Parents and beginner pilots want a radio-controlled model aeroplane that looks like a Predator-style surveillance drone, takes off from a path or short grass, and survives bad landings. Cheap two-channel models frustrate them because they cannot command pitch. This one needs three channels: power, turn and pitch. The buyer unpacks it, completes it with one small screwdriver and flies it outdoors in light wind, at 0 to 40 °C.

The maker moulds foam toys and small plastic goods. Its tool room can build tools with one side movement at most, and final assembly may take 20 minutes of hand work. It already sells a USB charging lead for 3.7 V packs, with a BT2.0 socket, which must serve here. The transmitter is a separate product.

| Need | Target or limit |
|---|---|
| Wing span | 660 mm |
| Packed size | no piece over 750 mm long; body with tail within 450 × 280 × 150 mm |
| Flying mass | aim 80 g, limit 100 g |
| Level flight | possible at 8 m/s |
| Pull-up | 5 g, wing tips rising 15 mm at most |
| Landing | 0.5 m/s sink, no lasting bend |
| Knocks | 1 m nose-down drop on grass, still flyable |
| Flight on one charge | 12 minutes, mixed throttle |
| Supply | 3.7 V, 13 W at full power |
| Control range | 100 m |
| Lost signal | thrust stops within 2 s |
| Safety | EN 71-1 and EN IEC 62115 |
| Volume | 50,000 a year |
| Factory cost | US$12 without transmitter |

# The design

**What 80 grams has to do**

At 80 g a 5 g pull-up asks for 0.08 × 9.81 × 5 = 3.9 N of lift, so I load each wing half with 2 N at 150 mm from the centre. A landing at 0.5 m/s brings ½ × 0.08 × 0.5² = 10 mJ to the wheels.

The span is given and the drone's look asks for a slender, tapered wing. A root chord of 94 mm and 56 mm near the tip give about 0.048 m². At 8 m/s the air pressure is 39 Pa, so even a 90 g aircraft needs a lift coefficient of only 0.88 / (39 × 0.048) = 0.47.

The skin decides the mass. A hollow wing of 0.5 mm ABS would have 0.097 m² of surface and weigh 51 g. Solid bead foam at 30 g/l brings the wing, spars included, to about 14 g. Polystyrene beads are cheaper but crack in a nose-down knock; expanded polypropylene springs back. Fuselage, wing halves and tail panels are therefore steam moulded in EPP. Beads fill no feather edge, so the trailing edge is 2 mm thick.

**Thrust that also steers**

A drone of this kind pushes from its tail. One motor there would have to give all the thrust. At about 10 g and 204 mm behind the balance point, it would need some 20 g at the cell's place, 100 mm ahead of that point, to balance it. It would also leave turning to a rudder with its own servo. I put two small motors on the wing's trailing edge instead, 103 mm each side of the centre. Unequal power turns the aircraft: 0.3 N × 103 mm = 31 N·mm with one motor off.

Each is a bought 8.5 × 20 mm coreless motor with the propeller pressed straight on its 1 mm shaft. At 1.1 mN·m and 31,700 rpm it gives 3.6 W. A 55 mm propeller needs at least 2.15 W for 0.3 N at standstill, so it must work at 59 percent of the ideal. That is a lot for a small moulding, and I expect slightly less than 0.3 N. The two propellers are handed and turn in opposite senses, so their torques cancel.

The can may reach 80 °C, so it sits in a ribbed cradle of PA6-GF30 with three 1.5 mm slots that bare it to the airflow. One slot 6.5 mm wide would give half as much opening again, but would let a child's fingertip onto the can. In a 1.5 mm slot the skin can bulge 0.75 mm, as a half circle, and the can lies at least 1.1 mm deep. Behind the cradle 5 mm of can stick out. A guard of the same plastic is pressed over them and covers the end face too, up to a 5 mm hole in front of the propeller's 4 mm hub. It stays 0.8 mm clear of the blades. The same cradle and guard serve both sides, which saves two tools.

**A wing that comes off**

A fixed wing would not pack within 280 mm. Two plug-in halves would need a joint that takes 2 N × 150 mm = 300 N·mm in the buyer's hands. Since a 750 mm piece is allowed, the factory glues the halves into one wing.

Foam alone is too soft. Taking 10 MPa for it, the root's stiffness is about 70,000 N·mm². A 1 × 4 mm carbon strip on edge gives 5.3 mm⁴ × 120,000 MPa = 640,000. Each half gets one 250 mm long, and they lap by 40 mm at the middle. With the foam counted as nothing, the tip rises 10 mm under 2 N at 150 mm. Lift spread along the span raises it further, as it also bends the bare foam outside the strips. The stress just outside the lap is 2 × 130 / 2.67 = 97 MPa, low for carbon.

The wing lies on two rails in the fuselage. An ABS clamp over it continues the fuselage's back and squeezes 0.8 mm foam beads on the rails, which takes up the play. Three posts reach down into plastic sockets, and three 2 × 8 mm screws come up from below. The front two sockets belong to a bay tray, which also carries the 48 × 21 mm board. The rear one belongs to the landing gear's mount.

**Pitch from one servo**

The panels stand 34° above level. Each has about 6,000 mm² outside its root, of which cos² 34° = 69 percent works in pitch. Turning is done by thrust, so both elevators may move together, and one 2 g servo is enough. A second would buy nothing that the brief asks for.

The servo stands 7 mm right of centre with its 7 mm arm pointing inboard, so both rods start on the centre line. Each 0.8 mm steel rod ends in a ball link on a horn. The ball stands 8.3 mm above the hinge. With 25° at the servo the elevators move 16 to 22°. They do not match exactly, because the arm's pin swings sideways; I accept that for one servo less.

For the cost aim, the hinge is a web of the panel's own foam, 0.6 mm thick and 2 mm wide, coined dense as the mould closes. I estimate under 5 mN·m to move each elevator. The rods run aslant, so the true levers are 6.8 mm at the arm and 8.9 mm at the hinge. Both elevators together then ask 10 × 6.8 / 8.9 = 7.6 mN·m near neutral, and about 9 with the elevators fully down, of a servo rated at 7 with a peak of 20. That is over the rating, and an elevator held over keeps asking it. The servo must be stronger or the web wider than 2 mm, and the hinge's stiffness must be measured. At the peak and the end of the arm's swing, where its lever on one rod shrinks to 5.3 mm, that rod could carry 20 / 5.3 = 3.8 N; it buckles at about 4.7 N over its 90 mm.

**Wheels on springs**

Stiff plastic legs would pass a landing straight into the foam. One 1 mm spring wire forms both main legs. At 1.5 N a wheel, bending alone lets each rise 5.5 mm, so the pair stores 8 mJ; twist in the tongue and the nose leg's loop take the rest. The stress is 1.5 × 44 / 0.098 = 670 MPa, which hard 301 wire bears. Both gears push into moulded sockets without tools. The aircraft stands 3° nose up, which helps it leave the ground.

**Cell, leads and hatch**

Twelve minutes from 500 mAh allows a mean of 2.5 A, against 3.5 A (13 W) at full throttle. The cell stands upright in the nose, where it brings the balance point to 30 percent of the mean chord. A PP hatch in the belly opens with a fingernail.

The motor leads run in taped grooves under the wing. The left pair ends in a plug and the right in a socket, so they cannot be swapped. All power plugs are keyed, and hang on leads long enough to join in the hand. The cell's is a BT2.0 type, which the charging lead requires. With BT2.0 on the motors too, the cell's plug would fit the right motor's socket and start that propeller in the hand, past the switch. Both motor pairs are therefore of another type, with 2 mm pitch and 3 A contacts for the 2.1 A of a launch. Their plug's nose is 3 mm high, and a BT2.0 socket opens 2.4 mm; a BT2.0 nose is 5.4 mm wide, and their socket opens 4.8 mm. A joined pair may take 16 × 6 × 4.2 mm under the wing, where the servo's lead passes 0.4 mm above it. Bought samples must be tried for both. A 31 mm wire aerial, a quarter wave at 2.4 GHz, lies behind the cell.

**Making and putting together**

At 50,000 a year the plastic pieces are injection moulded with 1° of draft as a rule, and none needs more than one slide. The tail fairing is the exception: it is vacuum formed at 0.4 mm, because weight at the tail costs more weight in the nose. Wires are bent by machine. Motors, servo, cell, plugs, carbon strips and screws are bought.

Gear sockets, dome and servo are glued into the fuselage first. The tray follows with its board already plugged to the servo, then the tail, its fairing and the rods. The wing is built separately. The buyer joins the motor plugs, seats the wing, drives three screws, fits the cell, shuts the hatch and pushes in both gears. Half a turn of a ball link trims its elevator by a little under 0.7°.

**Against the brief**

- Span: met, 660 mm.
- Packing: met. The wing is 660 mm long, of 750 allowed, and the body about 402 × 240 × 118 mm, of 450 × 280 × 150.
- Mass: the 80 g aim is missed. My tally is about 90 g, which is inside the limit but still to be weighed. Losing 10 g would take a smaller cell and thinner plastic, at the cost of flying time and toughness: may 90 g stand?
- Take-off from a path or short grass: to be tested; the drag of 19 mm wheels in grass has yet to be set against the thrust.
- Level flight at 8 m/s: the lift suffices, with a coefficient of 0.47 at 90 g and 0.52 at 100 g. Thrust and drag at that speed are still to be worked out, and the whole to be tested in the air.
- Pull-up: to be tested. At the full 100 g each half carries 2.5 N and the tip rises 12 mm if that acts at 150 mm; spread along the span, it may raise the tip by more than 15 mm. That sum must be done before release, and the carbon strips lengthened if it comes out too high.
- Landing and drop: to be tested.
- Twelve minutes: to be tested. Full throttle throughout would give 8.6.
- Supply: met at the nominal voltage, 3.7 V × 3.5 A = 13 W. A launch on a full cell is over it: 4.5 A is about 17 W even at 3.7 V. The board must hold the throttle back there, unless the maker allows the excess. The cell comes out, and its plug fits the charging lead.
- Completion by the buyer: met, one small screwdriver for three equal screws.
- Light wind and 0 to 40 °C: to be tested.
- Range: to be tested.
- Lost signal: the board stops the motors after 1 s; to be tested.
- Safety standards: to be tested. The motor can at 80 °C is the point I worry about, as it can burn a child. The guard and the narrow slots keep fingertips off it, but they also give it less air. Before release the temperatures of can and guard must be measured, and the guard's grip on the hot can tested. The propellers spin bare, with tips at 91 m/s; whether the standards allow that, or each needs a ring round it, must be settled too. A motor drawing over 3 A for 0.1 s is shut off until the throttle is closed.
- Volume: the processes suit 50,000 a year, but that isn't shown until cycle times and the number of moulds are worked out. Tools: met, one slide at most. Assembly time: to be tested.
- Cost: not costed. Pieces, bought parts and hand work must be added up against the US$12. The single servo, foam hinges, shared cradle and bent-wire gear serve it.

design.py (build123d, millimetres) builds the pieces and their assembly, and ends with product, the parts list, where each made piece names the folder of its shop programs. Its other words: bodies: what moves as one, the first standing still; joins: how the copies of a body hold; joints: a tree, each at 0 in the pose drawn; holds_by: the pair that keeps a setting, or hand, or load; loops: pins that close a linkage; rolls: how it runs on the floor; cables: drawn only; order: each copy with the way it comes from, and how far; show: about six seconds of the product at work; along: threaded on before the wire is fixed; limbs: a latch, tab or flap that bends as part of its piece; yearly: how many are made in a year; spec: the ratings, loads, sizes and flows of such a product; turn: leaves its place by turning; drives: what moves each axis; balances: it walks, flies, swims or balances; tolerances: datums, sizes and fits that matter, by piece. Part 1 of 2:

FILE: design.py
"""Three-channel radio-controlled glider of EPP foam, with two pusher propellers and a V-tail.

Aircraft frame: +x to the nose from the rear wall of the wing bay, +y to the left wing, z up with the belly level.
STANCE sets the aircraft on its three wheels.
"""
import functools
import math
from bisect import bisect
from itertools import accumulate

from build123d import *


DRAFT = 1.0  # degrees, mouldings and foam pockets
WALL, STOUT_WALL = 1.0, 1.2  # plastic mouldings; those that carry the wing, the gear and the elevators
GLUE = 0.1  # bond line between foam and plastic
GRIP_LIMITS = [-0.05, 0.01]  # on the moulded bores that grip a shaft, an axle or a rod: their core pins are ground to suit
EPP_DENSITY = 30

# Fuselage: x, half width, belly, back, height of the widest line, fullness above and below it
FUSELAGE = [
    (-142, 10.2, 55.8, 76.2, 66, 2.6, 2.6), (-125, 14, 51.5, 79.5, 65, 2.8, 2.8), (-100, 17, 49, 82, 64, 3.0, 3.1),
    (-60, 18, 47.5, 83.5, 63, 3.2, 3.5), (-10, 19, 47, 84, 62, 3.2, 3.6), (45, 20, 47, 86, 62, 2.7, 3.6),
    (70, 20.5, 47, 85.5, 62, 2.6, 3.6), (100, 20.5, 47, 83.5, 61, 2.7, 3.6), (120, 20.5, 47, 83.5, 60.5, 2.7, 3.6),
    (140, 20.5, 47, 87, 60, 2.6, 3.6), (160, 21, 47.5, 93.5, 59.5, 2.5, 3.6), (181, 22, 48.5, 97.5, 59, 2.4, 3.4),
    (202, 22.5, 50, 95.5, 59, 2.4, 3.1), (222, 20.5, 51.5, 87, 59, 2.3, 2.7), (240, 15, 53.5, 75.5, 59, 2.2, 2.4),
    (251, 9.5, 55, 67, 59, 2.1, 2.2), (259, 5.5, 56, 62.5, 59, 2.1, 2.1)]
NOSE_ROUND, TAIL_END_ROUND = 3, 1
FIN = [(-117.5, 56), (-115.5, 31), (-68.5, 27.5), (-61, 56)]  # side view: x, z
FIN_T, FIN_CORNER = 5, 4
BAY_LENGTH = 95
BEAD_Y, BEAD_W, BEAD_HIGH = 15.3, 2, 0.8  # on each rail of the wing's seat; the clamp squeezes them flat
WELL_FROM, WELL_HALF, WELL_FLOOR = 4, 12.4, 53  # room under the wing for the motors' plugs and the slack of their leads

# Wing, flat-bottomed: y, leading edge, trailing edge, thickness
WING_ROOT, WING_PANEL_END = (0, 94.3, 0.6, 12.3), (302, 79.5, 23.6, 7.5)
WING_TIP = [WING_PANEL_END, (308, 79.2, 22.7, 7.4), (314, 78.7, 21.5, 7.3), (319, 77.8, 20.3, 7.1), (323, 76.3, 19.3, 6.8),
            (326, 74.2, 18.6, 6.3), (328, 71.8, 18.3, 5.6), (329.3, 69, 18.6, 4.7), (330, 66, 19.6, 3.6)]
WING_Z, INCIDENCE, DIHEDRAL = 69.6, 0.02, 0.07  # underside at the root; its rise a mm of chord and a mm of span (4 degrees)
TRAILING_T = 2  # foam beads fill no feather edge
CHORD_Z, CHORD_RISE = 0.9, 0.02  # chord plane above the underside at x = 0, and its rise a mm
AIRFOIL = [(1, 0), (0.93, 0.16), (0.85, 0.34), (0.75, 0.54), (0.65, 0.71), (0.55, 0.86), (0.46, 0.95), (0.38, 0.99), (0.3, 1), (0.2, 0.92),
           (0.12, 0.77), (0.06, 0.55), (0.025, 0.34), (0.007, 0.17), (0, 0)]  # share of the chord, share of the camber
NOSE_UNDER = [(0.006, 0.64), (0.025, 0.32), (0.07, 0.02), (0.15, -0.3)]  # share of the chord, share of the nose's height
BULGE_HIGH, BULGE_WIDE, BULGE_FROM = 11.7, 13.5, 0.38  # over each motor; it starts at this share of the chord
LINE_W, LINE_DEEP = 0.8, 0.5  # moulded panel lines
FLAP_LINE, FLAP_ENDS = [(13.3, 19), (35, 302)], (61, 185)
TIP_LIGHT = (58, 320.5)
SPAR_T, SPAR_HIGH, SPAR_L, SPAR_X = 1, 4, 250, 62  # a carbon strip on edge in each half
SPAR_LAP, SPAR_LIFT = 20, 3  # each runs so far past the middle, where it is glued to the other, so high above the underside
LEAD_X, LEAD_GROOVE, LEAD_FROM = 29, 2.4, 4  # groove for the motor leads under the wing
TAPE_FROM, TAPE_TO, TAPE_W, TAPE_T = 22, 96, 8, 0.1  # keeps them in it

# Wing clamp
TONGUE_REAR, TONGUE_FRONT, TONGUE_HALF, TONGUE_Z = -16.5, 108, 10, 80
CLAMP_WAIST = [(18, 20), (24, 17), (31, 15.2), (40, 13.8), (50, 12), (60, 10.5), (68, 10), (76, 10.4), (83, 11.9), (88, 14), (92, 17.5), (94, 20)]  # x, half width
POSTS, POST_D, POST_Z = (-9.5, 43, 101), 4.4, 68.5
POST_CUP_D, POST_CUP_H = 6.6, 1.5
CLAMP_SCREW = (2, 8)

# Motors and propellers
MOTOR_X, MOTOR_Y, MOTOR_Z = 2.5, 103, 82.1  # middle of the front face, which looks aft
MOTOR_D, MOTOR_L, SHAFT_D, SHAFT_OUT, MOTOR_NOSE = 8.5, 20, 1, 5, 3
CRADLE_D, CRADLE_BORE, CRADLE_BACK, CRADLE_LID = 11, 8.85, 5, 29  # lengths from the motor's front face
CRUSH = 0.1  # three ribs spring the cradle open by so much
CRADLE_SLOT, CRADLE_SLOTS, CRADLE_RING, CRADLE_VENT = 1.5, (-2.5, 0, 2.5), 1.5, 25.5  # width, places, closed ring aft and front end of the slots that
# bare the can and its brush cap to the airflow, but not to a fingertip
GUARD_T, GUARD_HOLE, GUARD_GAP = 0.8, 5, 0.1  # over the can's end, behind the cradle and clear of the propeller
PROP_X, PROP_LEAN = -1.2, 27
HUB_D, HUB_L, HUB_BORE = 4, 5.4, 0.95
BLADE = [(1.2, 2.6, 1.5), (4, 3.7, 1.4), (7, 5.5, 1.2), (10, 7, 1.1), (13, 7.8, 1.0), (16, 8.1, 1.0), (19, 8, 1.0), (22, 7.5, 0.95),
         (24.5, 6.7, 0.9), (26.3, 5.5, 0.9), (27.5, 3.6, 0.8)]  # radius, width seen along the shaft, thickness
BLADE_TWIST, BLADE_EDGE = 7, 0.5  # gives a pitch of 35 at three quarters of the radius

# V-tail, in the plane of a panel: x along the aircraft, v along the span, w out of the upper face
TAIL_Z, TAIL_ANGLE, TAIL_T = 63.5, 34, 5
TAIL_LEADING, TAIL_TRAILING = (-52.4, -0.255), (-119, -0.065)  # x at v = 0, and its change a mm of span
TAIL_SPAN, TAIL_FLARE = 143.5, [(15, 12), (19, 8.4), (22.5, 5.9), (26, 5)]  # root blend: v, thickness
SADDLE_REAR, SADDLE_FRONT, SADDLE_W = -128, -48.5, -4.4  # where the tail roots part from the fuselage
HINGE_X, HINGE_SWEEP, HINGE_GROOVE = -104.2, 3.4, 4.2
HINGE_WEB, HINGE_LAND = 0.6, 2  # the strip that bends: the closing mould coins its beads to a dense skin
HINGE_W = TAIL_T / 2 - 0.4 - HINGE_WEB / 2
ELEVATOR_FROM, ELEVATOR_TO, ELEVATOR_GAP, ELEVATOR_THROW = 27.5, 97, 1.0, 25  # the hinge bends so far; the servo uses 16 to 22 degrees of it
HORN_AT, HORN_BASE, HORN_PEG, BALL_D, BALL_UP = (-6.2, 35.5), 6, 2.8, 3, 7.6
HORN_PLATE, HORN_COLLAR = 5.2, 4.2
FAIRING = [(-126, 4, 84), (-115, 7, 88.5), (-102, 8.8, 91.5), (-85, 9.6, 93), (-68, 9.6, 92), (-52.5, 9, 89.5)]  # x, half width, top
FAIRING_Z, FAIRING_WALL = 78, 0.4  # a thin shell keeps the tail light

# Servo and linkage
SERVO_X, SERVO_Y, SERVO_Z = -25.5, -7, 82  # output axis, underside of the ears
SERVO_L, SERVO_W, SERVO_AXIS, SERVO_EAR = 16.4, 8.2, 4.1, 3.6
SERVO_DOWN, SERVO_UP, SERVO_COVER, SPLINE_D = 12.5, 2.5, 6, 2.8
ARM_R, ARM_TOP, ARM_T, ARM_SCREW = 7, 9.8, 1.1, (1.4, 4)
SERVO_THROW = 25  # as the board limits it
PIN_D, PIN_HEAD, PIN_CLEAR, PIN_THREAD = 2, 3.6, 2.0, (1.4, 3)  # shoulder screw that carries both eyes
ROD_D, EYE_PLAY, EYE_WRAP = 0.8, 0.06, 285
EYE_R = (PIN_D + EYE_PLAY + ROD_D) / 2
ROD_PITCH, ROD_THREAD = 0.2, 7  # each half turn of a link trims its elevator by 0.7 degrees
LINK_RING, LINK_T, LINK_SHANK, LINK_L, LINK_GRIP, LINK_ROLL = 5, 1.6, 2.6, 11.5, 5, 16
LINK_BORE, LINK_DEEP, LINK_SLIT = 0.7, 7, 1

# Bay tray, hatch, board and cell
TRAY_REAR, TRAY_FRONT, TRAY_HALF, TRAY_Z, TRAY_TOP, TRAY_RIM = 31, 173, 12.6, 48.2, 55.2, 1.0
DECK_REAR, DECK_FRONT = 38.5, 105.5
PANEL_REAR, PANEL_FRONT, PANEL_HALF, PANEL_HIGH = 50, 91, 11, 1.2  # raised on the deck
HOOK_W, HOOK_T, BARB, BARB_PLAY = 8, 1.3, 0.7, 0.15  # 4 N on the tab frees the latch
LATCH_TAB, LATCH_Z, LATCH_TOP, LATCH_GAP = 47.1, 50.8, 56.5, 2.1  # heights of its tab, its ledge and its bow
LIP, LIP_W, NAIL_ROOM = 0.6, 4, 9  # a fingernail lifts the hatch by this lip
LUG_X, LUG_IN, LUG_PLAY = 39.5, 1.5, 0.1  # two lugs beside the latch locate the hatch along its length
HATCH_FLOAT, HATCH_TONGUE = 0.8, 2  # room for shrinkage at its front end, and how far its tongue lies on the tray there
RIB_T, RIB_HIGH, CROSS_RIBS = 0.8, 4.5, (66, 108, 152)
BOARD_X, BOARD_Z, BOARD_L, BOARD_W, BOARD_T = 72, 56, 48, 21, 0.8
BOARD_HOLES, BOARD_HOLE_D, BOARD_SCREW, BOSS_D = [(-12.5, 0), (12.5, -6.5)], 2, (1.7, 5), 3.6
SIGNAL_PLUG = dict(pitch=1.25, side=1.5, back=1.05, mouth=4.45, high=3.5, hole=0.5)  # Molex PicoBlade 53048
SERVO_SOCKET, PLUG_OUT, PLUG_TIGHT = (-19.5, -7), 1.6, 0.02  # its pin row lies to one side of the middle clamp screw
POWER_PLUG = dict(pitch=2.5, wide=6.6, high=3.6, grip=8, nose=4.5)  # BT2.0; both halves hang on leads, and lift out to be joined
MOTOR_PLUG = dict(pitch=2, wide=6, high=4.2, grip=8, nose=4.5)  # likewise; too high for a BT2.0 socket, and its own socket is too narrow for a BT2.0 plug
MOTOR_PLUG_AT, CELL_PLUG_X = (19, 6.5), 130  # where they are stowed
MOTOR_PADS, MOTOR_HOLE, CELL_PADS, CELL_HOLE = (-15.25, 9), 0.9, (17.7, 5), 1.15  # where their leads are soldered into the board
MOTOR_WIRE, CELL_WIRE, SERVO_WIRE, AERIAL_WIRE = 1, 1.3, 0.7, 0.6  # 26, 22 and 32 AWG
SWITCH_AT, SWITCH_PITCH, SWITCH_HOLE, SWITCH_TRAVEL = (19.5, -1.5), 2.5, 0.9, 2
SWITCH_BODY, SWITCH_LEVER = (8.5, 3.7, 3.5), (2, 1.5, 5)
AERIAL_AT, AERIAL_L, LAMP_AT = (-9.5, -8.6), 31, (19.5, -7)
CELL_L, CELL_W, CELL_T, CELL_BOARD = 37, 20, 9, 4
CELL_ROOM, PULL_TAB = 0.7, (16, 10, 0.2)  # all round it, for swelling; a tab of its wrapper draws it out
PAD, PAD_SQUEEZE = (7, 16, 1.5), 0.4  # a soft pad on its lower end, which the hatch squeezes
CELL_X, CELL_Z = 164, TRAY_Z + WALL + PAD[2] - PAD_SQUEEZE  # upright in the nose, it puts the centre of gravity at 30% of the mean chord
STOW_REAR, STOW_TOP = 113, 63  # room behind it for its plug, its leads and a finger

# Chin dome
DOME_X, DOME_D, DOME_TOP, DOME_WAIST, DOME_BOTTOM = 227, 18.5, 56.5, 47, 38
LOBE_D, LOBE_AHEAD, LOBE_BOTTOM = 9, 3.5, 36

# Landing gear
WIRE_D, WIRE_R = 1, 2
WHEEL_D, TYRE_W, WHEEL_HUB_D, WHEEL_HUB_W, WHEEL_BORE = 19, 6, 11, 7.6, 1.2
BOSS_IN, BOSS_OUT = 3.2, 1.4  # from a wheel's middle toward its leg, and toward its cap
CAP_D, CAP_L, WHEEL_PLAY = 4.6, 3.2, 0.4
CAP_BORE, CAP_GRIP = 0.95, 2.3  # the cap is pushed on until the axle's end meets the floor of its bore
MAIN_X, MAIN_Z, LEG_Y, KNEE_Z = 9, 10, 44.5, 20.5
GEAR_TONGUE_X, GEAR_TONGUE_Y, GEAR_TONGUE_Z = -1.5, 6, 46.3
MOUNT_REAR, MOUNT_HALF, MOUNT_TOP, TOWER_D = -15, 7.8, 48.1, 7.8
CATCH_W, CATCH_L, CATCH_HIGH, CATCH_SLIT = 3, 6.5, 0.4, 1  # a sprung catch in the mount's floor snaps in behind the tongue's crossbar
NOSE_X, NOSE_Z = 158, 2
NOSE_LEG_X, NOSE_LEG_Y, HOOK_TOP, HOOK_WIDE, HOOK_TOE = 184, -6.8, 59.5, 6, 50.3
LOOP_Z, LOOP_R, LOOP_SHIFT = 25.4, 2.4, 1.3
NOSE_SOCKET_Z = 48.9
SPLAY = 0.45  # the springy legs of the tongue open by so much, and their slot squeezes them parallel
HOOK_SPLAY, HOOK_SLOT = 1.5, 6.35  # the hook's crown is so much narrower than its toe: it enters freely, and the slot closes the toe by 0.35

NOSE_SLOT_X = NOSE_LEG_X + WIRE_D / 2 - 0.15  # the slot's front wall; leg and toe share the squeeze
MAIN_WHEEL_Y = LEG_Y + WIRE_R + WHEEL_PLAY / 2 + BOSS_IN
STANCE_ANGLE = math.degrees(math.atan2(MAIN_Z - NOSE_Z, NOSE_X - MAIN_X))
STANCE = Pos(MAIN_X, 0, WHEEL_D / 2) * Rot(0, -STANCE_ANGLE, 0) * Pos(-MAIN_X, 0, -MAIN_Z)
UP = (Align.CENTER, Align.CENTER, Align.MIN)
DOWN = (Align.CENTER, Align.CENTER, Align.MAX)
SLOPE = math.tan(math.radians(DRAFT))
SIDES = LEFT, RIGHT = 1, -1


# ---------------------------------------------------------------- shapes that several pieces use

def section(x, half, z0, z1, mid, above, below, slope):
    """A rounded outline across x, widest at the height mid; both halves lean in from there by slope."""
    edges = []
    for high, power in ((z1 - mid, above), (z0 - mid, below)):
        lean = min(slope * abs(high), 0.6 * half)
        turns = [k * math.pi / 400 for k in range(401)]
        rise = [abs(math.sin(t)) ** (2 / power) if 0 < k < 400 else 0 for k, t in enumerate(turns)]
        fine = [Vector(x, (half - lean * r) * math.copysign(abs(math.cos(t)) ** (2 / power), math.cos(t)), mid + high * r) for t, r in zip(turns, rise)]
        run = [0, *accumulate((b - a).length for a, b in zip(fine, fine[1:]))]
        spots = [(bisect(run, s := run[-1] * k / 12) - 1, s) for k in range(1, 12)]
        points = [fine[0], *(fine[i] + (fine[i + 1] - fine[i]) * ((s - run[i]) / (run[i + 1] - run[i])) for i, s in spots), fine[-1]]
        ways = [Vector(0, -lean, way * high).normalized() * (run[-1] / 12) for way in (1, -1)]
        edges.append(Edge.make_spline(points, ways, parameters=list(range(13)), scale=False))
    return Wire(edges)


def domed(row, depth):
    """Rows that close an end over depth, from its tip inward."""
    x, half, z0, z1, mid, *full = row
    return [(x + depth * (1 - math.sqrt(1 - f * f)), half * f, mid + (z0 - mid) * f, mid + (z1 - mid) * f, mid, *full)
            for f in (0.12, 0.3, 0.5, 0.7, 0.87, 0.97, 1)]


def even(rows, count):
    """Rows at even steps, on curves that pass through the given ones without overshoot."""
    steps = [math.hypot(b[0] - a[0], max(abs(v - u) for u, v in zip(a[1:4], b[1:4]))) for a, b in zip(rows, rows[1:])]
    rates = [[(v - u) / h for u, v in zip(a, b)] for a, b, h in zip(rows, rows[1:], steps)]
    slopes = [rates[0], *([2 * p * q / (p + q) if p * q > 0 else 0 for p, q in zip(a, b)] for a, b in zip(rates, rates[1:])), rates[-1]]
    out = []
    for i in range(count):
        s, k = i * sum(steps) / (count - 1), 0
        while k < len(steps) - 1 and s > steps[k]:
            s, k = s - steps[k], k + 1
        t, h = s / steps[k], steps[k]
        out.append(tuple((1 + 2 * t) * (1 - t) ** 2 * a + t * (1 - t) ** 2 * h * p + t * t * (3 - 2 * t) * b + t * t * (t - 1) * h * q
                         for a, b, p, q in zip(rows[k], rows[k + 1], slopes[k], slopes[k + 1])))
    return out


def inset(rows, wall):
    return [(x, half - wall, z0 + wall, z1 - wall, *rest) for x, half, z0, z1, *rest in rows]


def lofted(rows):
    return Solid.make_loft([section(*row, 1.5 * SLOPE) for row in rows])


def plan(x0, x1, half, z, corner=0, y=0):
    """A level rectangle from x0 to x1 at the height z, to extrude."""
    with BuildSketch(Plane.XY.offset(z)) as sketch:
        with Locations(((x0 + x1) / 2, y)):
            if corner:
                RectangleRounded(x1 - x0, 2 * half, corner)
            else:
                Rectangle(x1 - x0, 2 * half)
    return sketch.sketch


def drafted(x0, x1, half, z0, z1, corner=0, y=0, draft=DRAFT):
    """A block that has the given plan at z0 and narrows toward z1."""
    less = abs(z1 - z0) * math.tan(math.radians(draft))
    ends = [plan(x0, x1, half, z0, corner, y), plan(x0 + less, x1 - less, half - less, z1, corner and max(corner - less, 0.2), y)]
    return Solid.make_loft([end.wire() for end in ends], ruled=True)


def pin(x, y, d, z0, z1, draft=DRAFT):
    """An upright round pin of diameter d at z0 that narrows toward z1."""
    base, high = Plane((x, y, z0), x_dir=(1, 0, 0), z_dir=(0, 0, z1 - z0)), abs(z1 - z0)
    return Solid.make_cone(d / 2, d / 2 - high * math.tan(math.radians(draft)), high, base) if draft else Solid.make_cylinder(d / 2, high, base)


def lead_in(x, y, d, z, way, size=0.3):
    """The chamfer at the mouth of an upright hole of diameter d that runs from z along way (1 or -1)."""
    return Solid.make_cone(d / 2 + size, d / 2 - 0.2, size + 0.2, Plane((x, y, z), x_dir=(1, 0, 0), z_dir=(0, 0, way)))


def prism(corners, along):
    return Solid.extrude(Face(Wire.make_polygon(corners)), Vector(along))


@functools.cache
def fuselage_rows():
    return even(FUSELAGE[:-1] + domed(FUSELAGE[-1], -NOSE_ROUND)[::-1], 64)


@functools.cache
def skin(wall=0, x0=-1000, x1=1000):
    """The fuselage's outer shape, or what lies a wall inside it, over the sections between x0 and x1."""
    return lofted(inset([row for row in fuselage_rows() if x0 < row[0] < x1], wall))


def wing_floor(x, y):
    return WING_Z + INCIDENCE * x + DIHEDRAL * abs(y)


def over_floor(lift, x0=-20, x1=120, y0=-5, y1=340, high=40, rise=0):
    """All that lies lift or more above the left wing's underside; rise tilts that plane along the chord."""
    z = lambda x, y: WING_Z + (INCIDENCE + rise) * x + DIHEDRAL * y + lift
    return Solid.extrude(Face(Wire.make_polygon([(x, y, z(x, y)) for x, y in ((x0, y0), (x1, y0), (x1, y1), (x0, y1))])), Vector(0, 0, high))


def wing_row(y):
    return tuple(a + (b - a) * y / WING_PANEL_END[0] for a, b in zip(WING_ROOT, WING_PANEL_END))


def wing_back(y, leading, trailing, thick):
    """Points of the upper surface at y, from the trailing edge to the nose."""
    nose, points = CHORD_Z + CHORD_RISE * leading, []
    for share, camber in AIRFOIL:
        base = nose + (TRAILING_T - nose) * share
        bulge = BULGE_HIGH * (max(share - BULGE_FROM, 0) / (1 - BULGE_FROM)) ** 1.4 * math.exp(-((y - MOTOR_Y) / BULGE_WIDE) ** 2)
        x = leading - (leading - trailing) * share + 0.06 * bulge
        points.append(Vector(x, y, wing_floor(x, 0) + DIHEDRAL * y + base + (thick - base) * camber + bulge))
    return points


def wing_section(y, leading, trailing, thick):
    floor, nose = lambda x: wing_floor(x, 0) + DIHEDRAL * y, CHORD_Z + CHORD_RISE * leading
    under = [Vector(x := leading - (leading - trailing) * share, y, floor(x) + nose * part) for share, part in NOSE_UNDER]
    points, heel = wing_back(y, leading, trailing, thick) + under, Vector(trailing, y, floor(trailing) - 1)
    shape = [*AIRFOIL, *((share, (part - 1) * 0.28) for share, part in NOSE_UNDER)]
    steps = [0, *accumulate(math.hypot(b[0] - a[0], 0.11 * (b[1] - a[1])) for a, b in zip(shape, shape[1:]))]
    return Wire([Edge.make_spline(points, parameters=steps), Edge.make_line(points[-1], heel), Edge.make_line(heel, points[0])])


def tail_plane(side):
    return Pos(0, 0, TAIL_Z) * Rot(side * TAIL_ANGLE, 0, 0)


def tail_place(side):
    """A tail panel's own frame: y along the elevator's hinge, z out of its upper face."""
    return tail_plane(side) * Pos(HINGE_X, 0, 0) * Rot(0, 0, side * HINGE_SWEEP)


def tail_section(v, thick, less=0):
    front = TAIL_LEADING[0] + TAIL_LEADING[1] * v + (thick - TAIL_T) / 3 - less
    rear, w = TAIL_TRAILING[0] + TAIL_TRAILING[1] * v - max(thick - TAIL_T, 0) / 3 + less, thick / 2
    edges = []
    for s in (1, -1):
        edges += [Edge.make_bezier((front, v, 0), (front, v, s * 0.8 * w), (front - 4, v, s * w), (front - 12, v, s * w)),
                  Edge.make_line((front - 12, v, s * w), (rear + 7, v, s * w)),
                  Edge.make_bezier((rear + 7, v, s * w), (rear + 3, v, s * w), (rear, v, s * 0.7 * w), (rear, v, 0))]
    return Wire(edges)


@functools.cache
def fairing_body(wall=0):
    rows = inset([(x, half, 2 * FAIRING_Z - 4 - top, top, FAIRING_Z - 2, 3.2, 3.2) for x, half, top in FAIRING], wall)
    first, last = (rows[0][0] + wall, *rows[0][1:]), (rows[-1][0] - wall, *rows[-1][1:])
    return lofted(even(domed(first, 4 - wall) + rows[1:-1] + domed(last, wall - 5)[::-1], 40))


def beside_clamp(less, lean):
    """All that lies to the left of the clamp's waist, where the clamp is let into the wing's back; its face leans in by lean."""
    def outline(z):
        points = [Vector(x, half - less - lean * (z - TONGUE_Z), z) for x, half in CLAMP_WAIST]
        return Wire([Edge.make_spline(points), *Wire.make_polygon([points[-1], (points[-1].X, 35, z), (points[0].X, 35, z), points[0]], close=False).edges()])
    return Solid.make_loft([outline(TONGUE_Z - 10), outline(TONGUE_Z + 10)], ruled=True)


@functools.cache
def clamp_body(less):
    """The fuselage's back over the bay and both tongues, less a wall."""
    with BuildPart() as body:
        add(drafted(TONGUE_REAR + less, TONGUE_FRONT - less, TONGUE_HALF - less, TONGUE_Z - 1, 95, 0 if less else 0.5))
        add(drafted(0.1, BAY_LENGTH - 0.1, 30, 60, 95, draft=0))
        add([side := beside_clamp(less, SLOPE), side.mirror(Plane.XZ)], mode=Mode.SUBTRACT)
        add(skin(less, -30, 125), mode=Mode.INTERSECT)
    return body.part


def tray_room(grow):
    """The tray's outside, grown all round."""
    rim = grow + TRAY_RIM
    return [drafted(TRAY_REAR - rim, TRAY_FRONT + rim, TRAY_HALF + rim, TRAY_Z - 30 * grow, TRAY_Z + 2 * WALL + grow, 2.5),
            drafted(TRAY_REAR - grow, TRAY_FRONT + grow, TRAY_HALF + grow, TRAY_Z, TRAY_TOP + grow, 1.5),
            drafted(DECK_REAR - grow, DECK_FRONT + grow, TRAY_HALF + grow, TRAY_Z, POST_Z + grow)]


def nail_room():
    """Behind the latch's tab, in the foam and in the tray's rim."""
    return drafted(TRAY_REAR - NAIL_ROOM, TRAY_REAR + 4, HOOK_W / 2 + 2, TRAY_Z - 4, TRAY_Z + WALL, 3)


def tower(grow):
    return pin(POSTS[0], 0, TOWER_D + 2 * grow, MOUNT_TOP - STOUT_WALL, POST_Z + POST_CUP_H + grow)


def nose_socket_block(grow):
    x0, x1, half = NOSE_SLOT_X - HOOK_SLOT - STOUT_WALL - grow, NOSE_SLOT_X + STOUT_WALL + grow, WIRE_D / 2 + 0.2 + WALL + grow
    return [drafted(x0, x1, half, NOSE_SOCKET_Z, HOOK_TOP + WIRE_D / 2 + WALL + grow, 0.8, NOSE_LEG_Y, 0.5),
            drafted(x0 - 1, x1 + 1, half + 1.5, NOSE_SOCKET_Z - 30 * grow, NOSE_SOCKET_Z + WALL + grow, 1.5, NOSE_LEG_Y)]


def wire_path(corners, radius):
    with BuildLine() as line:
        FilletPolyline(*corners, radius=radius)
    return line.wire()


def wire_end(path, d):
    with BuildSketch(Plane(path @ 0, z_dir=path % 0)) as sketch:
        Circle(d / 2)
    return sketch.sketch


# ---------------------------------------------------------------- foam mouldings

def fin():
    with BuildPart() as blade:
        with BuildSketch(Plane.XZ) as side:
            Polygon(*FIN, align=None)
            fillet(side.vertices().sort_by(Axis.Y)[:2], FIN_CORNER)
        extrude(amount=FIN_T, both=True)
        add(drafted(-130, -50, FIN_T / 2 + 0.3, FIN[0][1] + 1, 20, draft=1.5), mode=Mode.INTERSECT)
        fillet([e for f in blade.faces() if abs(f.normal_at().Y) > 0.9 for e in f.edges() if e.center().Z < FIN[0][1] - 1], 1.7)
    return blade.part


def tail_end():
    """The blunt end, with its edge rounded."""
    x, *row = FUSELAGE[0]
    turns = [math.radians(angle) for angle in (10, 30, 50, 70)]
    return lofted([FUSELAGE[0], *(inset([(x - TAIL_END_ROUND * math.sin(t), *row)], TAIL_END_ROUND * (1 - math.cos(t)) + 0.03)[0] for t in turns)])


def wing_seat():
    """The notch for the wing: two rails that follow its underside."""
    with BuildPart() as seat:
        add(over_floor(0, y0=0, y1=40))
        add(drafted(6, BAY_LENGTH - 17, BEAD_W / 2 + 0.2, WING_Z - 5, WING_Z + 10, y=BEAD_Y) - over_floor(BEAD_HIGH), mode=Mode.SUBTRACT)
        mirror(about=Plane.XZ)
        add(drafted(-0.55, BAY_LENGTH + 0.55, 35, 100, 60), mode=Mode.INTERSECT)
    return seat.part


def tail_seat():
    """The V-shaped trough in which both tail roots lie."""
    tilt = math.radians(TAIL_ANGLE)
    keel, wide = TAIL_Z + (SADDLE_W - GLUE) / math.cos(tilt), 40
    with BuildPart() as seat:
        add(prism([(-150, y, z) for y, z in ((0, keel), (wide, keel + wide * math.tan(tilt)), (wide, 110), (-wide, 110), (-wide, keel + wide * math.tan(tilt)))], (120, 0, 0)))
        add(drafted(SADDLE_REAR - 0.45, SADDLE_FRONT + 0.45, 35, 98, 50, draft=0.6), mode=Mode.INTERSECT)
    return seat.part


def top_pockets():
    """What is sunk into the fuselage from above."""
    servo_rear, servo_front = SERVO_X + SERVO_AXIS - SERVO_L, SERVO_X + SERVO_AXIS
    return [
        wing_seat(), tail_seat(),
        drafted(TONGUE_REAR - 0.3, TONGUE_FRONT + 0.3, TONGUE_HALF + 0.3, 90, TONGUE_Z, 0.6),
        drafted(WELL_FROM, BAY_LENGTH - 2, WELL_HALF + 0.7, 78, WELL_FLOOR, 3),
        drafted(servo_rear - 0.35, servo_front + 0.35, SERVO_W / 2 + 0.35, 88, SERVO_Z - SERVO_DOWN - 0.5, 0.6, SERVO_Y),
        drafted(servo_rear - SERVO_EAR - 0.3, TONGUE_REAR + 1, SERVO_W / 2 + 0.5, 90, SERVO_Z, 0.6, SERVO_Y),
        drafted(servo_front - 2, WELL_FROM + 5, 1.9, 88, SERVO_Z - SERVO_DOWN - 5, 0, SERVO_Y - 1.2),  # slit for the servo lead
        *[pin(x, 0, POST_D + 0.8, TONGUE_Z + 1, POST_Z - 1) for x in (POSTS[0], POSTS[2])]]


def belly_pockets():
    """What is sunk into the fuselage from below."""
    room = CELL_ROOM + 0.4  # at the mouth of the cell's drafted pocket
    return [
        *tray_room(GLUE), nail_room(), *nose_socket_block(GLUE), tower(GLUE),
        drafted(CELL_X - CELL_T / 2 - room, CELL_X + CELL_T / 2 + room, CELL_W / 2 + room, TRAY_Z, CELL_Z + CELL_L + 0.05, 2.5, draft=0.6),
        drafted(STOW_REAR, CELL_X, CELL_W / 2 + CELL_ROOM, TRAY_Z, STOW_TOP, 3),
        drafted(CELL_X, TRAY_FRONT + HATCH_TONGUE, HOOK_W / 2 + 0.8, TRAY_Z - 3, TRAY_Z + 5),  # for the hatch's tongue
        pin(POSTS[2], 0, POST_CUP_D + 0.4, POST_Z - 1, POST_Z + POST_CUP_H + GLUE),
        drafted(MOUNT_REAR - 0.2, MAIN_X + 2, MOUNT_HALF + 0.3, 44, MOUNT_TOP + GLUE, 1),
        pin(DOME_X, 0, DOME_D + 0.4, DOME_WAIST - 1, DOME_TOP)]


@functools.cache
def make_fuselage():
    with BuildPart() as fuselage:
        add(skin())
        add(tail_end())
        add(fin())
        for pocket in top_pockets() + belly_pockets():
            add(pocket, mode=Mode.SUBTRACT)
    return fuselage.part


def panel_lines():
    """The plan of the lines moulded into the upper surface, standing on the chord plane."""
    (x0, y0), (x1, y1) = FLAP_LINE
    flap = lambda y: x0 + (x1 - x0) * (y - y0) / (y1 - y0)
    strokes = [FLAP_LINE, [(0, y1), (BAY_LENGTH, y1)], *([(0, y), (flap(y), y)] for y in FLAP_ENDS),
               [TIP_LIGHT, (BAY_LENGTH, TIP_LIGHT[1])], [TIP_LIGHT, (TIP_LIGHT[0], 340)]]
    with BuildPart() as lines:
        with BuildSketch(Plane.XY.offset(WING_Z)):
            for a, b in strokes:
                with Locations(((a[0] + b[0]) / 2, (a[1] + b[1]) / 2)):
                    Rectangle(math.dist(a, b) + LINE_W - 0.1, LINE_W, rotation=math.degrees(math.atan2(b[1] - a[1], b[0] - a[0])))
        extrude(amount=50)
        add(over_floor(CHORD_Z + 0.35, rise=CHORD_RISE), mode=Mode.INTERSECT)
    return lines.part


def motor_pocket():
    """Open below and to the rear: it takes the cradle and the bend of the leads."""
    r, front = CRADLE_D / 2 + GLUE, MOTOR_X + CRADLE_LID + GLUE
    with BuildPart() as pocket:
        with BuildSketch(Plane.YZ):
            with BuildLine():
                roof = ThreePointArc((MOTOR_Y - r, MOTOR_Z), (MOTOR_Y, MOTOR_Z + r), (MOTOR_Y + r, MOTOR_Z))
                Polyline(roof @ 1, (MOTOR_Y + r + 0.15, MOTOR_Z - 9), (MOTOR_Y - r - 0.15, MOTOR_Z - 9), roof @ 0)
            make_face()
        extrude(amount=MOTOR_X + MOTOR_L + STOUT_WALL + GLUE)
        add(drafted(MOTOR_X + MOTOR_L, front + 0.1, r + 0.1, MOTOR_Z - 9, MOTOR_Z + 1.2, y=MOTOR_Y))
    return pocket.part


def under_groove(x, w, start, end):
    """A groove along the span in the wing's underside; start and end are y and the height of its roof."""
    ends = [[(x + s * (w / 2 + SLOPE * 0.7 * drop), y, top - drop) for s, drop in ((-1, 0), (1, 0), (1, 12), (-1, 12))] for y, top in (start, end)]
    return Solid.make_loft([Wire.make_polygon(corners) for corners in ends], ruled=True)


def lead_groove():
    outer = MOTOR_Y - 4
    return under_groove(LEAD_X, LEAD_GROOVE, (LEAD_FROM, wing_floor(LEAD_X, LEAD_FROM) + LEAD_GROOVE), (outer, wing_floor(LEAD_X, outer) + LEAD_GROOVE + 1.8))


def spar_place(side):
    """Origin on the strip's lower edge at the middle of the wing; at its outer end that edge lies in the underside."""
    rise = DIHEDRAL - (SPAR_LIFT - GLUE) / (SPAR_L - SPAR_LAP)
    return Pos(SPAR_X, 0, wing_floor(SPAR_X, 0) + SPAR_LIFT) * Rot(0, 0, 90 * (1 - side)) * Pos((SPAR_T + GLUE) / 2, 0, 0) * Rot(math.degrees(math.atan(rise)), 0, 0)


def spar_grooves():
    """The two lie side by side where the strips lap."""
    roofs = [[(spar_place(side) * Pos(0, y, SPAR_HIGH + GLUE / 2)).position for y in (-SPAR_LAP - 0.5, SPAR_L - SPAR_LAP + 0.8)] for side in SIDES]
    return [under_groove(inner.X, SPAR_T + 1.4 * GLUE, (inner.Y, inner.Z), (outer.Y, outer.Z)) for inner, outer in roofs]


@functools.cache
def wing_half():
    """The left half, before the spars' grooves."""
    stations = [-5.6 + (WING_PANEL_END[0] + 5.6) * k / 55 for k in range(55)]
    with BuildPart() as wing:
        add(Solid.make_loft([wing_section(*row) for row in [*map(wing_row, stations), WING_PANEL_END]]))
        add(Solid.make_loft([wing_section(*row) for row in WING_TIP]))
        lowered = wing.part.translate((-0.2, 0.013, -LINE_DEEP))
        add(panel_lines() - lowered, mode=Mode.SUBTRACT)
        add(drafted(CLAMP_WAIST[0][0] + 1, CLAMP_WAIST[-1][0] - 1, 25, TONGUE_Z - GLUE, 89) - beside_clamp(-0.15, -SLOPE), mode=Mode.SUBTRACT)  # the clamp's seat
        add(clamp_body(STOUT_WALL + 0.1) & drafted(0.15, BAY_LENGTH - 0.1, 30, WING_Z - 1.5, 95))  # centre ridge, under the clamp
        add(over_floor(0), mode=Mode.INTERSECT)
        split(bisect_by=Plane((0, 0.02, WING_Z), z_dir=(0, 1, -0.6 * SLOPE)))
        add(pin(POSTS[1], 0, POST_D + 0.8, 90, WING_Z - 1, 0.6), mode=Mode.SUBTRACT)
        add([motor_pocket(), lead_groove()], mode=Mode.SUBTRACT)
    return wing.part


def grooved(half):
    with BuildPart() as wing:
        add(half)
        for groove in spar_grooves():
            add(groove, mode=Mode.SUBTRACT)
    return wing.part


@functools.cache
def make_left_wing():
    return grooved(wing_half())


def mirrored(part):
    with BuildPart() as other:
        add(part.mirror(Plane.XZ))
    return other.part


@functools.cache
def make_right_wing():
    return grooved(mirrored(wing_half()))


@functools.cache
def make_left_tail():
    from_aircraft = tail_place(LEFT).inverse()
    from_panel = from_aircraft * tail_plane(LEFT)
    with BuildPart() as root:  # half of the saddle that continues the fuselage's back
        add(skin(0, -140, -35) & tail_plane(LEFT) * drafted(SADDLE_REAR, SADDLE_FRONT, 40, SADDLE_W, 25, draft=0.6))
        split(bisect_by=Plane((0, 0.03, 0), z_dir=(0, 1, 0)))
    with BuildPart() as seat:  # for the fairing
        add(fairing_body(-0.15) & drafted(-140, -40, 20, FAIRING_Z, 100))
    v0, top = TAIL_FLARE[-1][0], TAIL_T / 2
    with BuildPart() as tail:
        add(from_panel * Solid.make_loft([tail_section(v0, TAIL_T), tail_section(TAIL_SPAN - 0.7, TAIL_T), tail_section(TAIL_SPAN, TAIL_T - 1.2, 0.5)], ruled=True))
        add(from_panel * Solid.make_loft([tail_section(*row) for row in TAIL_FLARE]))
        split(bisect_by=Plane.XY.offset(SADDLE_W + 0.05))
        add(from_aircraft * root.part)
        add(from_aircraft * seat.part, mode=Mode.SUBTRACT)
        add(from_panel * Solid.make_box(100, 10, 10, Plane((-140, -10, -10))), mode=Mode.SUBTRACT)  # relief at the keel
        for v in (ELEVATOR_FROM, ELEVATOR_TO):  # the elevator's free ends
            with Locations((-20 + HINGE_GROOVE / 2, v, 0)):
                Box(40, ELEVATOR_GAP, 2 * TAIL_T, mode=Mode.SUBTRACT)
        with BuildSketch(Plane.XZ.offset(-ELEVATOR_FROM)):  # the hinge: a bevel from below and a line on top leave a thin web
            under, over, land = HINGE_W - HINGE_WEB / 2, HINGE_W + HINGE_WEB / 2, HINGE_LAND / 2
            Polygon((-HINGE_GROOVE / 2, -top - 0.2), (HINGE_GROOVE / 2 - 0.1, -top - 0.2), (land + 0.1, under), (-land - 0.1, under), align=None)
            Polygon((-land, over), (land, over), (land + 0.1, top + 0.2), (-land - 0.1, top + 0.2), align=None)
        extrude(amount=ELEVATOR_FROM - ELEVATOR_TO, mode=Mode.SUBTRACT)
        with Locations(HORN_AT):
            Cylinder(HORN_PEG / 2 + 0.03, 2 * TAIL_T, mode=Mode.SUBTRACT)
    return tail.part


@functools.cache
def make_right_tail():
    return mirrored(make_left_tail())


# ---------------------------------------------------------------- plastic mouldings

def under_clamp(lift=0):
    """All that lies under the clamp's edges: the wing's back in the bay, up to the level of the two tongues' floors."""
    def outline(y):
        back = [p + Vector(0, 0, GLUE + lift) for p in wing_back(*wing_row(y))[:-2]]
        rear, front = Vector(-2, y, back[0].Z - 0.3), Vector(BAY_LENGTH + 2, y, back[-1].Z - 1.2)
        curve = Edge.make_spline([rear, *back[1:], front], parameters=[0, *(1.03 - share for share, _ in AIRFOIL[1:-2]), 1.06])
        return Wire([curve, *Wire.make_polygon([front, (front.X, y, 30), (rear.X, y, 30), rear], close=False).edges()])
    with BuildPart() as under:
        add(Solid.make_loft([outline(0), outline(45)], ruled=True))
        mirror(about=Plane.XZ)
        split(bisect_by=Plane.XY.offset(TONGUE_Z + lift), keep=Keep.BOTTOM)
        for x0, x1 in ((-60, 0.1), (BAY_LENGTH - 0.1, 150)):
            add(drafted(x0, x1, 45, 30, TONGUE_Z + lift, draft=0))
    return under.part


@functools.cache
def make_wing_clamp():
    with BuildPart() as clamp:
        add(clamp_body(0))
        add(under_clamp(), mode=Mode.SUBTRACT)
        add(clamp_body(STOUT_WALL), mode=Mode.SUBTRACT)
        for x in POSTS:
            add(pin(x, 0, POST_D + 0.1, 88, POST_Z + 0.3, 0.5) & skin(WALL / 2, -30, 125))
            add(pin(x, 0, POST_D - 0.2, POST_Z + 0.3, POST_Z, 45))
            add([pin(x, 0, 0.8 * CLAMP_SCREW[0] + 0.05, POST_Z, TONGUE_Z + 2, 0.5), lead_in(x, 0, 0.8 * CLAMP_SCREW[0], POST_Z, 1)], mode=Mode.SUBTRACT)
    return clamp.part


@functools.cache
def make_tail_fairing():
    with BuildPart() as fairing:
        add(fairing_body())
        add(fairing_body(FAIRING_WALL), mode=Mode.SUBTRACT)
        split(bisect_by=Plane.XY.offset(FAIRING_Z))
    return fairing.part


@functools.cache
def make_chin_dome():
    def bowl(wall):
        r, lobe = DOME_D / 2 - wall, LOBE_D / 2 - wall
        with BuildPart() as solid:
            for x, radius, waist, bottom, top in ((0, r, DOME_WAIST, DOME_BOTTOM + wall, DOME_TOP + wall), (LOBE_AHEAD, lobe, LOBE_BOTTOM + LOBE_D / 2, LOBE_BOTTOM + wall, DOME_WAIST + 1)):
                with BuildSketch(Plane.XZ.shift_origin((x, 0, 0))):
                    with BuildLine():
                        Bezier((0, bottom - DOME_TOP), (0.56 * radius, bottom - DOME_TOP), (radius, waist - DOME_TOP - 0.56 * (waist - bottom)), (radius, waist - DOME_TOP))
                        Polyline((radius, waist - DOME_TOP), (radius + (top - waist) * SLOPE * (0.6 + 2 * bool(x)), top - DOME_TOP), (0, top - DOME_TOP), (0, bottom - DOME_TOP))
                    make_face()
                revolve(axis=Axis((x, 0, 0), (0, 0, 1)))
        return solid.part
    with BuildPart() as dome:  # its rim lies on z = 0
        add(bowl(0))
        add(bowl(WALL), mode=Mode.SUBTRACT)
    return dome.part


def post_cup(x):
    return [pin(x, 0, POST_D + 0.3, POST_Z + POST_CUP_H, POST_Z), lead_in(x, 0, POST_D + 0.3, POST_Z + POST_CUP_H, -1),
            pin(x, 0, CLAMP_SCREW[0] + 0.2, POST_Z + 1, POST_Z - WALL - 1, 0)]


def tray_inside():
    return [drafted(TRAY_REAR - 0.1, TRAY_FRONT + 0.1, TRAY_HALF + 0.1, TRAY_Z, TRAY_Z + WALL, 1.5),
            drafted(TRAY_REAR + WALL, TRAY_FRONT - WALL, TRAY_HALF - WALL, TRAY_Z, POST_Z - WALL, 0.6)]


def latch_notches():
    """The ledges on which the hatch's latch and its tongue lie."""
    return [drafted(TRAY_REAR - 0.5, TRAY_REAR + WALL + 1, HOOK_W / 2 + 0.7, TRAY_TOP + 1, LATCH_Z),
            drafted(TRAY_FRONT - WALL - 1, TRAY_FRONT + 0.5, HOOK_W / 2 + 0.7, TRAY_TOP + 1, TRAY_Z + 2 * WALL)]


@functools.cache
def make_bay_tray():
    """A frame for the hatch, with a bridge that carries two of the clamp's posts and the board."""
    panel = POST_Z + PANEL_HIGH
    with BuildPart() as tray:
        add([*tray_room(0), drafted(PANEL_REAR, PANEL_FRONT, PANEL_HALF, POST_Z, panel, 1.5)])
        add([*tray_inside(), *latch_notches(), nail_room()], mode=Mode.SUBTRACT)
        add(drafted(PANEL_REAR + WALL, PANEL_FRONT - WALL, PANEL_HALF - WALL, POST_Z - WALL, panel - WALL, 0.5), mode=Mode.SUBTRACT)
        for side in SIDES:
            add(drafted(LUG_X - 0.2, LUG_X + RIB_T + 0.2, LUG_IN / 2 + 0.35, POST_Z - WALL, TRAY_Z + WALL + 0.1, y=side * (TRAY_HALF - WALL - LUG_IN / 2 + 0.1), draft=0.63))
        for x in POSTS[1:]:
            add(pin(x, 0, POST_CUP_D, POST_Z, POST_Z + POST_CUP_H))
            add(post_cup(x), mode=Mode.SUBTRACT)
        top = BOARD_Z + BOARD_T
        for x, y in BOARD_HOLES:
            add(pin(BOARD_X + x, y, BOSS_D + 0.2, panel - WALL, top, 0.5))
            add([pin(BOARD_X + x, y, 0.8 * BOARD_SCREW[0] + 0.04, top, top + BOARD_SCREW[1] + 1, 0.5), lead_in(BOARD_X + x, y, 0.8 * BOARD_SCREW[0], top, 1, 0.2)], mode=Mode.SUBTRACT)
    return tray.part


LATCH_X = TRAY_REAR + WALL + (LATCH_Z - TRAY_Z) * SLOPE + 0.05  # the face under the latch's barbs
HOOK_X = TRAY_FRONT - WALL - HATCH_FLOAT  # the face under the tongue
HOOK_Z = TRAY_Z + 2 * WALL + BARB_PLAY


def hook_wide(x0, x1, top):
    return drafted(x0, x1, HOOK_W / 2, LATCH_TAB - 0.1, top)


def lip_wide():
    """The middle of the latch, which has the lip; the barbs stand on either side of it."""
    return drafted(LATCH_X - 3, LATCH_X + HOOK_T / 2, LIP_W / 2 + 0.2, LATCH_TOP + 1, LATCH_TAB - 0.1)


@functools.cache
def make_hatch():
    """Its tongue goes over the tray's front end, ahead of the cell, and it swings shut. At the rear a fingernail pushes the tab of a U-shaped latch
    forward and lifts it by the lip."""
    inner, bow, wide, ledge = TRAY_Z + WALL, LATCH_TOP - HOOK_T, 2 * HOOK_T + LATCH_GAP, LATCH_Z + BARB_PLAY
    tip = HATCH_FLOAT + HATCH_TONGUE
    tongue = [(-0.05, inner), (0, HOOK_Z), (tip - 0.5, HOOK_Z), (tip, HOOK_Z + 0.4), (tip - 0.05, HOOK_Z + STOUT_WALL), (-STOUT_WALL, HOOK_Z + STOUT_WALL), (-STOUT_WALL - 0.1, inner)]
    spring = [(-0.1, LATCH_TOP - 0.6), (-0.7, LATCH_TOP), (0.5 - wide, LATCH_TOP), (-0.1 - wide, LATCH_TOP - 0.6), (-0.25 - wide, TRAY_Z), (HOOK_T - 0.2 - wide, TRAY_Z),
              (HOOK_T - 0.1 - wide, bow - 0.3), (HOOK_T + 0.2 - wide, bow), (-HOOK_T - 0.4, bow), (-HOOK_T - 0.1, bow - 0.3), (-HOOK_T, LATCH_TAB)]
    barbed = [(-0.05, LATCH_TAB), (0, ledge), (BARB + 0.05, ledge), (BARB + 0.05, ledge + 0.35), (0, ledge + 2), *spring]
    lipped = [(LIP - 0.05, LATCH_TAB), (LIP, LATCH_TAB + 0.7), (0, LATCH_TAB + 0.7), *spring]
    across = lambda x, out, side: prism([(x + out * u, -HOOK_W, z) for u, z in side], (0, 2 * HOOK_W, 0)) & hook_wide(x - 6, x + 6, TRAY_TOP + 3)
    rib_y, stop, rib_top = TRAY_HALF - WALL - 0.3 - RIB_T / 2, LUG_X - LUG_PLAY, inner + RIB_HIGH + 0.1
    with BuildPart() as hatch:
        add(drafted(TRAY_REAR + 0.1, TRAY_FRONT + 0.1 - HATCH_FLOAT, TRAY_HALF - 0.1, TRAY_Z, inner, 1.4))
        add([drafted(TRAY_REAR + 2, HOOK_X - 0.5, RIB_T / 2 + 0.04, inner, inner + RIB_HIGH, y=side * rib_y, draft=0.6) for side in SIDES])
        add(prism([(stop + u, -TRAY_HALF, z) for u, z in ((0, inner), (2, inner), (2.3, rib_top), (-0.8, rib_top), (-0.05, inner + 2.5))], (0, 2 * TRAY_HALF, 0)), mode=Mode.SUBTRACT)  # takes the lugs
        add([drafted(x - RIB_T / 2, x + RIB_T / 2, rib_y, inner, inner + 1.4) for x in CROSS_RIBS])
        for x0, x1 in ((TRAY_REAR - 1, LATCH_X + wide - HOOK_T + 0.2), (HOOK_X - 0.05, TRAY_FRONT + 1)):
            add(drafted(x0, x1, HOOK_W / 2 + 0.5, TRAY_Z, inner, draft=0), mode=Mode.SUBTRACT)
        add([across(HOOK_X, 1, tongue), across(LATCH_X, -1, barbed) - lip_wide(), across(LATCH_X, -1, lipped) & lip_wide()])
        with Locations((BOARD_X + SWITCH_AT[0], SWITCH_AT[1], TRAY_Z)):
            Box(SWITCH_LEVER[0] + SWITCH_TRAVEL + 1, SWITCH_LEVER[1] + 1, 2 * WALL + 1, mode=Mode.SUBTRACT)
        with Locations((BOARD_X + LAMP_AT[0], LAMP_AT[1], TRAY_Z)):
            Cylinder(1, 2 * WALL + 1, mode=Mode.SUBTRACT)  # the lamp shows here
    return hatch.part

def gear_slot(out=0):
    x0, x1 = GEAR_TONGUE_X - WIRE_D / 2, MAIN_X - WIRE_R + out
    half, high = GEAR_TONGUE_Y + WIRE_D / 2 - SPLAY + 0.05, WIRE_D / 2 + 0.05
    mouth = MAIN_X - WIRE_R
    stations = [(x0, 0, 0), (mouth - 0.4, 0.03, 0.07), (mouth, 0.3, 0.2)] + [(x1, 0.6, 0.5)] * bool(out)
    return Solid.make_loft([Wire.make_polygon([(x, s * (half + dy), GEAR_TONGUE_Z + t * (high + dz)) for s, t in ((-1, -1), (1, -1), (1, 1), (-1, 1))]) for x, dy, dz in stations], ruled=True)


SLOT_FLOOR = GEAR_TONGUE_Z - WIRE_D / 2 - 0.05


def catch_window():
    """In the mount's roof, over the rear face of the catch."""
    return drafted(GEAR_TONGUE_X - WIRE_D / 2 - 0.1, GEAR_TONGUE_X + 0.95, CATCH_W / 2 + 0.15, MOUNT_TOP + 1, SLOT_FLOOR)


@functools.cache
def make_gear_mount():
    """The main gear's tongue springs into its slot and over the catch; its tower takes the clamp's rear post."""
    base, under, end, root = MOUNT_TOP - STOUT_WALL, SLOT_FLOOR - STOUT_WALL - 0.05, GEAR_TONGUE_X + 0.15, GEAR_TONGUE_X + CATCH_L
    barb = [(0, -0.3), (0, 0), (0.6, CATCH_HIGH), (1, CATCH_HIGH), (2.8, -0.05), (2.8, -0.3)]  # ramps of 34 degrees out and 14 in
    with BuildPart() as mount:
        add(drafted(MOUNT_REAR, MAIN_X - WIRE_R, MOUNT_HALF, base, MOUNT_TOP, 0.8))
        add(drafted(end - CATCH_SLIT - STOUT_WALL, MAIN_X - WIRE_R, MOUNT_HALF, base, under, 0.8))
        add(tower(0))
        add([pin(POSTS[0], 0, TOWER_D - 2 * STOUT_WALL, base, POST_Z - WALL), *post_cup(POSTS[0]), gear_slot(5), catch_window()], mode=Mode.SUBTRACT)
        add(drafted(end - CATCH_SLIT, root, CATCH_W / 2 + CATCH_SLIT, under, SLOT_FLOOR, draft=0) - drafted(end, root + 1, CATCH_W / 2, under, SLOT_FLOOR, draft=0), mode=Mode.SUBTRACT)
        add(prism([(end + u, -CATCH_W / 2, SLOT_FLOOR + up) for u, up in barb], (0, CATCH_W, 0)))
    return mount.part


@functools.cache
def make_nose_socket():
    x0, x1 = NOSE_SLOT_X - HOOK_SLOT, NOSE_SLOT_X
    with BuildPart() as socket:
        add(nose_socket_block(0))
        add(drafted(x0, x1, WIRE_D / 2 + 0.15, NOSE_SOCKET_Z, HOOK_TOP + WIRE_D / 2, y=NOSE_LEG_Y, draft=0.5), mode=Mode.SUBTRACT)
        add(drafted(x0 - 0.4, x1 + 0.4, WIRE_D / 2 + 0.55, NOSE_SOCKET_Z, NOSE_SOCKET_Z + 0.5, y=NOSE_LEG_Y, draft=45), mode=Mode.SUBTRACT)
    return socket.part


def cradle_slots():
    """One slide forms them, from the flat side."""
    return [drafted(CRADLE_BACK + CRADLE_RING, CRADLE_VENT, CRADLE_SLOT / 2, CRADLE_D / 2 + 0.1, 2, y=y).rotate(Axis.Y, 90) for y in CRADLE_SLOTS]


def can_ribs(mouth, end):
    """Three ribs that grip the can, from the mouth of the bore to its end."""
    crest, bore, ramp = MOTOR_D / 2 - CRUSH, CRADLE_BORE / 2, math.copysign(1.5, end - mouth)
    rib = prism([(x, -0.3, z) for x, z in ((bore + 0.1, mouth), (crest, mouth + ramp), (crest, end), (bore + 0.1, end))], (0, 0.6, 0))
    return [rib.rotate(Axis.Z, 60 + 120 * k) for k in range(3)]


@functools.cache
def make_motor_cradle():
    """In the motor's frame: the can runs down from z = 0 and thrust seats it on the shoulder; the flat side, +x, closes the pocket."""
    radius = lambda z: CRADLE_D / 2 + 0.55 * SLOPE * (z + CRADLE_BACK)
    def outline(z):
        a = radius(z)
        return Wire([Edge.make_three_point_arc((0, a, z), (-a, 0, z), (0, -a, z)), *Wire.make_polygon([(0, -a, z), (a, -a, z), (a, a, z), (0, a, z)], close=False).edges()])
    shoulder = -MOTOR_L - STOUT_WALL
    with BuildPart() as cradle:
        add(Solid.make_loft([outline(-CRADLE_BACK), outline(shoulder)], ruled=True))
        r = radius(shoulder)
        add(drafted(r - STOUT_WALL - 0.05, r, r, shoulder, -CRADLE_LID, draft=0.55))  # lid over the leads
        add([pin(0, 0, CRADLE_BORE, -CRADLE_BACK, -MOTOR_L, 0.55), pin(0, 0, MOTOR_D - 2, 0, shoulder, 0)], mode=Mode.SUBTRACT)
        add(cradle_slots(), mode=Mode.SUBTRACT)
        add(can_ribs(-CRADLE_BACK, -MOTOR_L))
    return cradle.part


@functools.cache
def make_motor_guard():
    """In the motor's frame: it is pressed over the can's end, up to the cradle."""
    mouth = GUARD_GAP - CRADLE_BACK
    with BuildPart() as guard:
        add(pin(0, 0, CRADLE_BORE + 2 * WALL, mouth, GUARD_T, 0.55))
        add([pin(0, 0, CRADLE_BORE, mouth, 0, 0.55), pin(0, 0, GUARD_HOLE, -1, GUARD_T + 1)], mode=Mode.SUBTRACT)
        add(can_ribs(mouth, 0))
    return guard.part


def blade_slope(r):
    return BLADE_TWIST / (r + 5)


def blade_section(r, width, thick):
    slope = blade_slope(r)
    tall = thick * math.hypot(1, slope)
    point = lambda u, up: Vector(r, u * width / 2, u * width / 2 * slope + up)
    face = lambda s, swell: [point(u, s * BLADE_EDGE / 2 + (tall - BLADE_EDGE) * swell * (1 - u * u) * (1 + 0.3 * u)) for u in (-1, -0.6, 0, 0.6, 1)]
    back, front = face(-1, -0.15), face(1, 0.85)
    return Wire([Edge.make_spline(front, parameters=[0, 1, 2.5, 4, 5]), Edge.make_line(front[-1], back[-1]),
                 Edge.make_spline(back[::-1], parameters=[0, 1, 2.5, 4, 5]), Edge.make_line(back[0], front[0])])


@functools.cache
def make_left_propeller():
    """z points forward; it turns right-handed about z."""
    blade = Solid.make_loft([blade_section(*row) for row in BLADE])
    with BuildPart() as propeller:
        Cylinder(HUB_D / 2, HUB_L)
        fillet(propeller.edges().sort_by(Axis.Z)[0], 0.8)
        add([blade, blade.rotate(Axis.Z, 180)])
        Cylinder(HUB_BORE / 2, HUB_L, mode=Mode.SUBTRACT)
        add(lead_in(0, 0, HUB_BORE, HUB_L / 2, -1), mode=Mode.SUBTRACT)
    return propeller.part


@functools.cache
def make_right_propeller():
    return mirrored(make_left_propeller())


@functools.cache
def make_horn():
    """Its base lies on the elevator at z = 0, and its peg goes through the foam into the plate."""
    with BuildPart() as horn:
        Box(HORN_BASE, HORN_BASE - 0.5, STOUT_WALL, align=UP)
        fillet(horn.edges().filter_by(Axis.Z), 0.8)
        add([pin(0, 0, HORN_PEG + 0.4, 0, BALL_UP - 0.5, 7.5), pin(0, 0, HORN_COLLAR, STOUT_WALL, STOUT_WALL + 0.5, 35)])
        with Locations((0, 0, BALL_UP)):
            Sphere(BALL_D / 2)
        Cylinder(HORN_PEG / 2, TAIL_T + STOUT_WALL + 0.2, align=DOWN)
        chamfer(horn.faces().sort_by(Axis.Z)[0].edges(), 0.2)
    return horn.part


@functools.cache
def make_horn_plate():
    with BuildPart() as plate:
        Box(HORN_PLATE, HORN_PLATE + 1, STOUT_WALL, align=DOWN)
        fillet(plate.edges().filter_by(Axis.Z), 0.8)
        Cylinder(HORN_PEG / 2 + 0.03, 3 * STOUT_WALL, mode=Mode.SUBTRACT)
    return plate.part


@functools.cache
def make_ball_link():
    """Its slit ring springs over the horn's ball; the shank runs along +x and screws onto the pushrod."""
    with BuildPart() as link:
        with Locations(Location((LINK_L, 0, 0), (0, 90, 0))):
            Cylinder(LINK_SHANK / 2, LINK_L - LINK_RING / 2 - 0.5, align=DOWN)
        with Locations((LINK_RING / 2, 0, 0)):
            Box(2, LINK_SHANK - 0.6, LINK_T)
        Cylinder(LINK_RING / 2, LINK_T)
        Sphere(BALL_D / 2 + 0.03, mode=Mode.SUBTRACT)
        with Locations((-LINK_RING / 2, 0, 0)):
            Box(LINK_RING, LINK_SLIT, LINK_T, mode=Mode.SUBTRACT)
        with Locations(Location((LINK_L, 0, 0), (0, 90, 0))):
            Cylinder(LINK_BORE / 2, LINK_DEEP, align=DOWN, mode=Mode.SUBTRACT)
    return link.part


@functools.cache
def make_wheel():
    boss, hub, tyre = WHEEL_BORE / 2 + 1.2, WHEEL_HUB_D / 2, WHEEL_D / 2
    half = lambda end: [(WHEEL_BORE / 2, end - 0.2), (WHEEL_BORE / 2 + 0.2, end), (boss, end), (boss + 0.1, 1), (hub - 1.5, 1), (hub - 1.3, WHEEL_HUB_W / 2),
                        (hub - 0.1, WHEEL_HUB_W / 2), (hub, 1.4), (hub + 1.2, 1.4), (hub + 1.3, TYRE_W / 2), (tyre - 0.05, TYRE_W / 2)]
    with BuildPart() as wheel:
        with BuildSketch(Plane.XZ) as profile:
            Polygon(*[(r, -z) for r, z in half(BOSS_IN)], (tyre, 0), *half(BOSS_OUT)[::-1], align=None)
            fillet([v for v in profile.vertices() if v.X > tyre - 1 and abs(v.Y) > 1], 1.5)
        revolve(axis=Axis.Z)
    return wheel.part
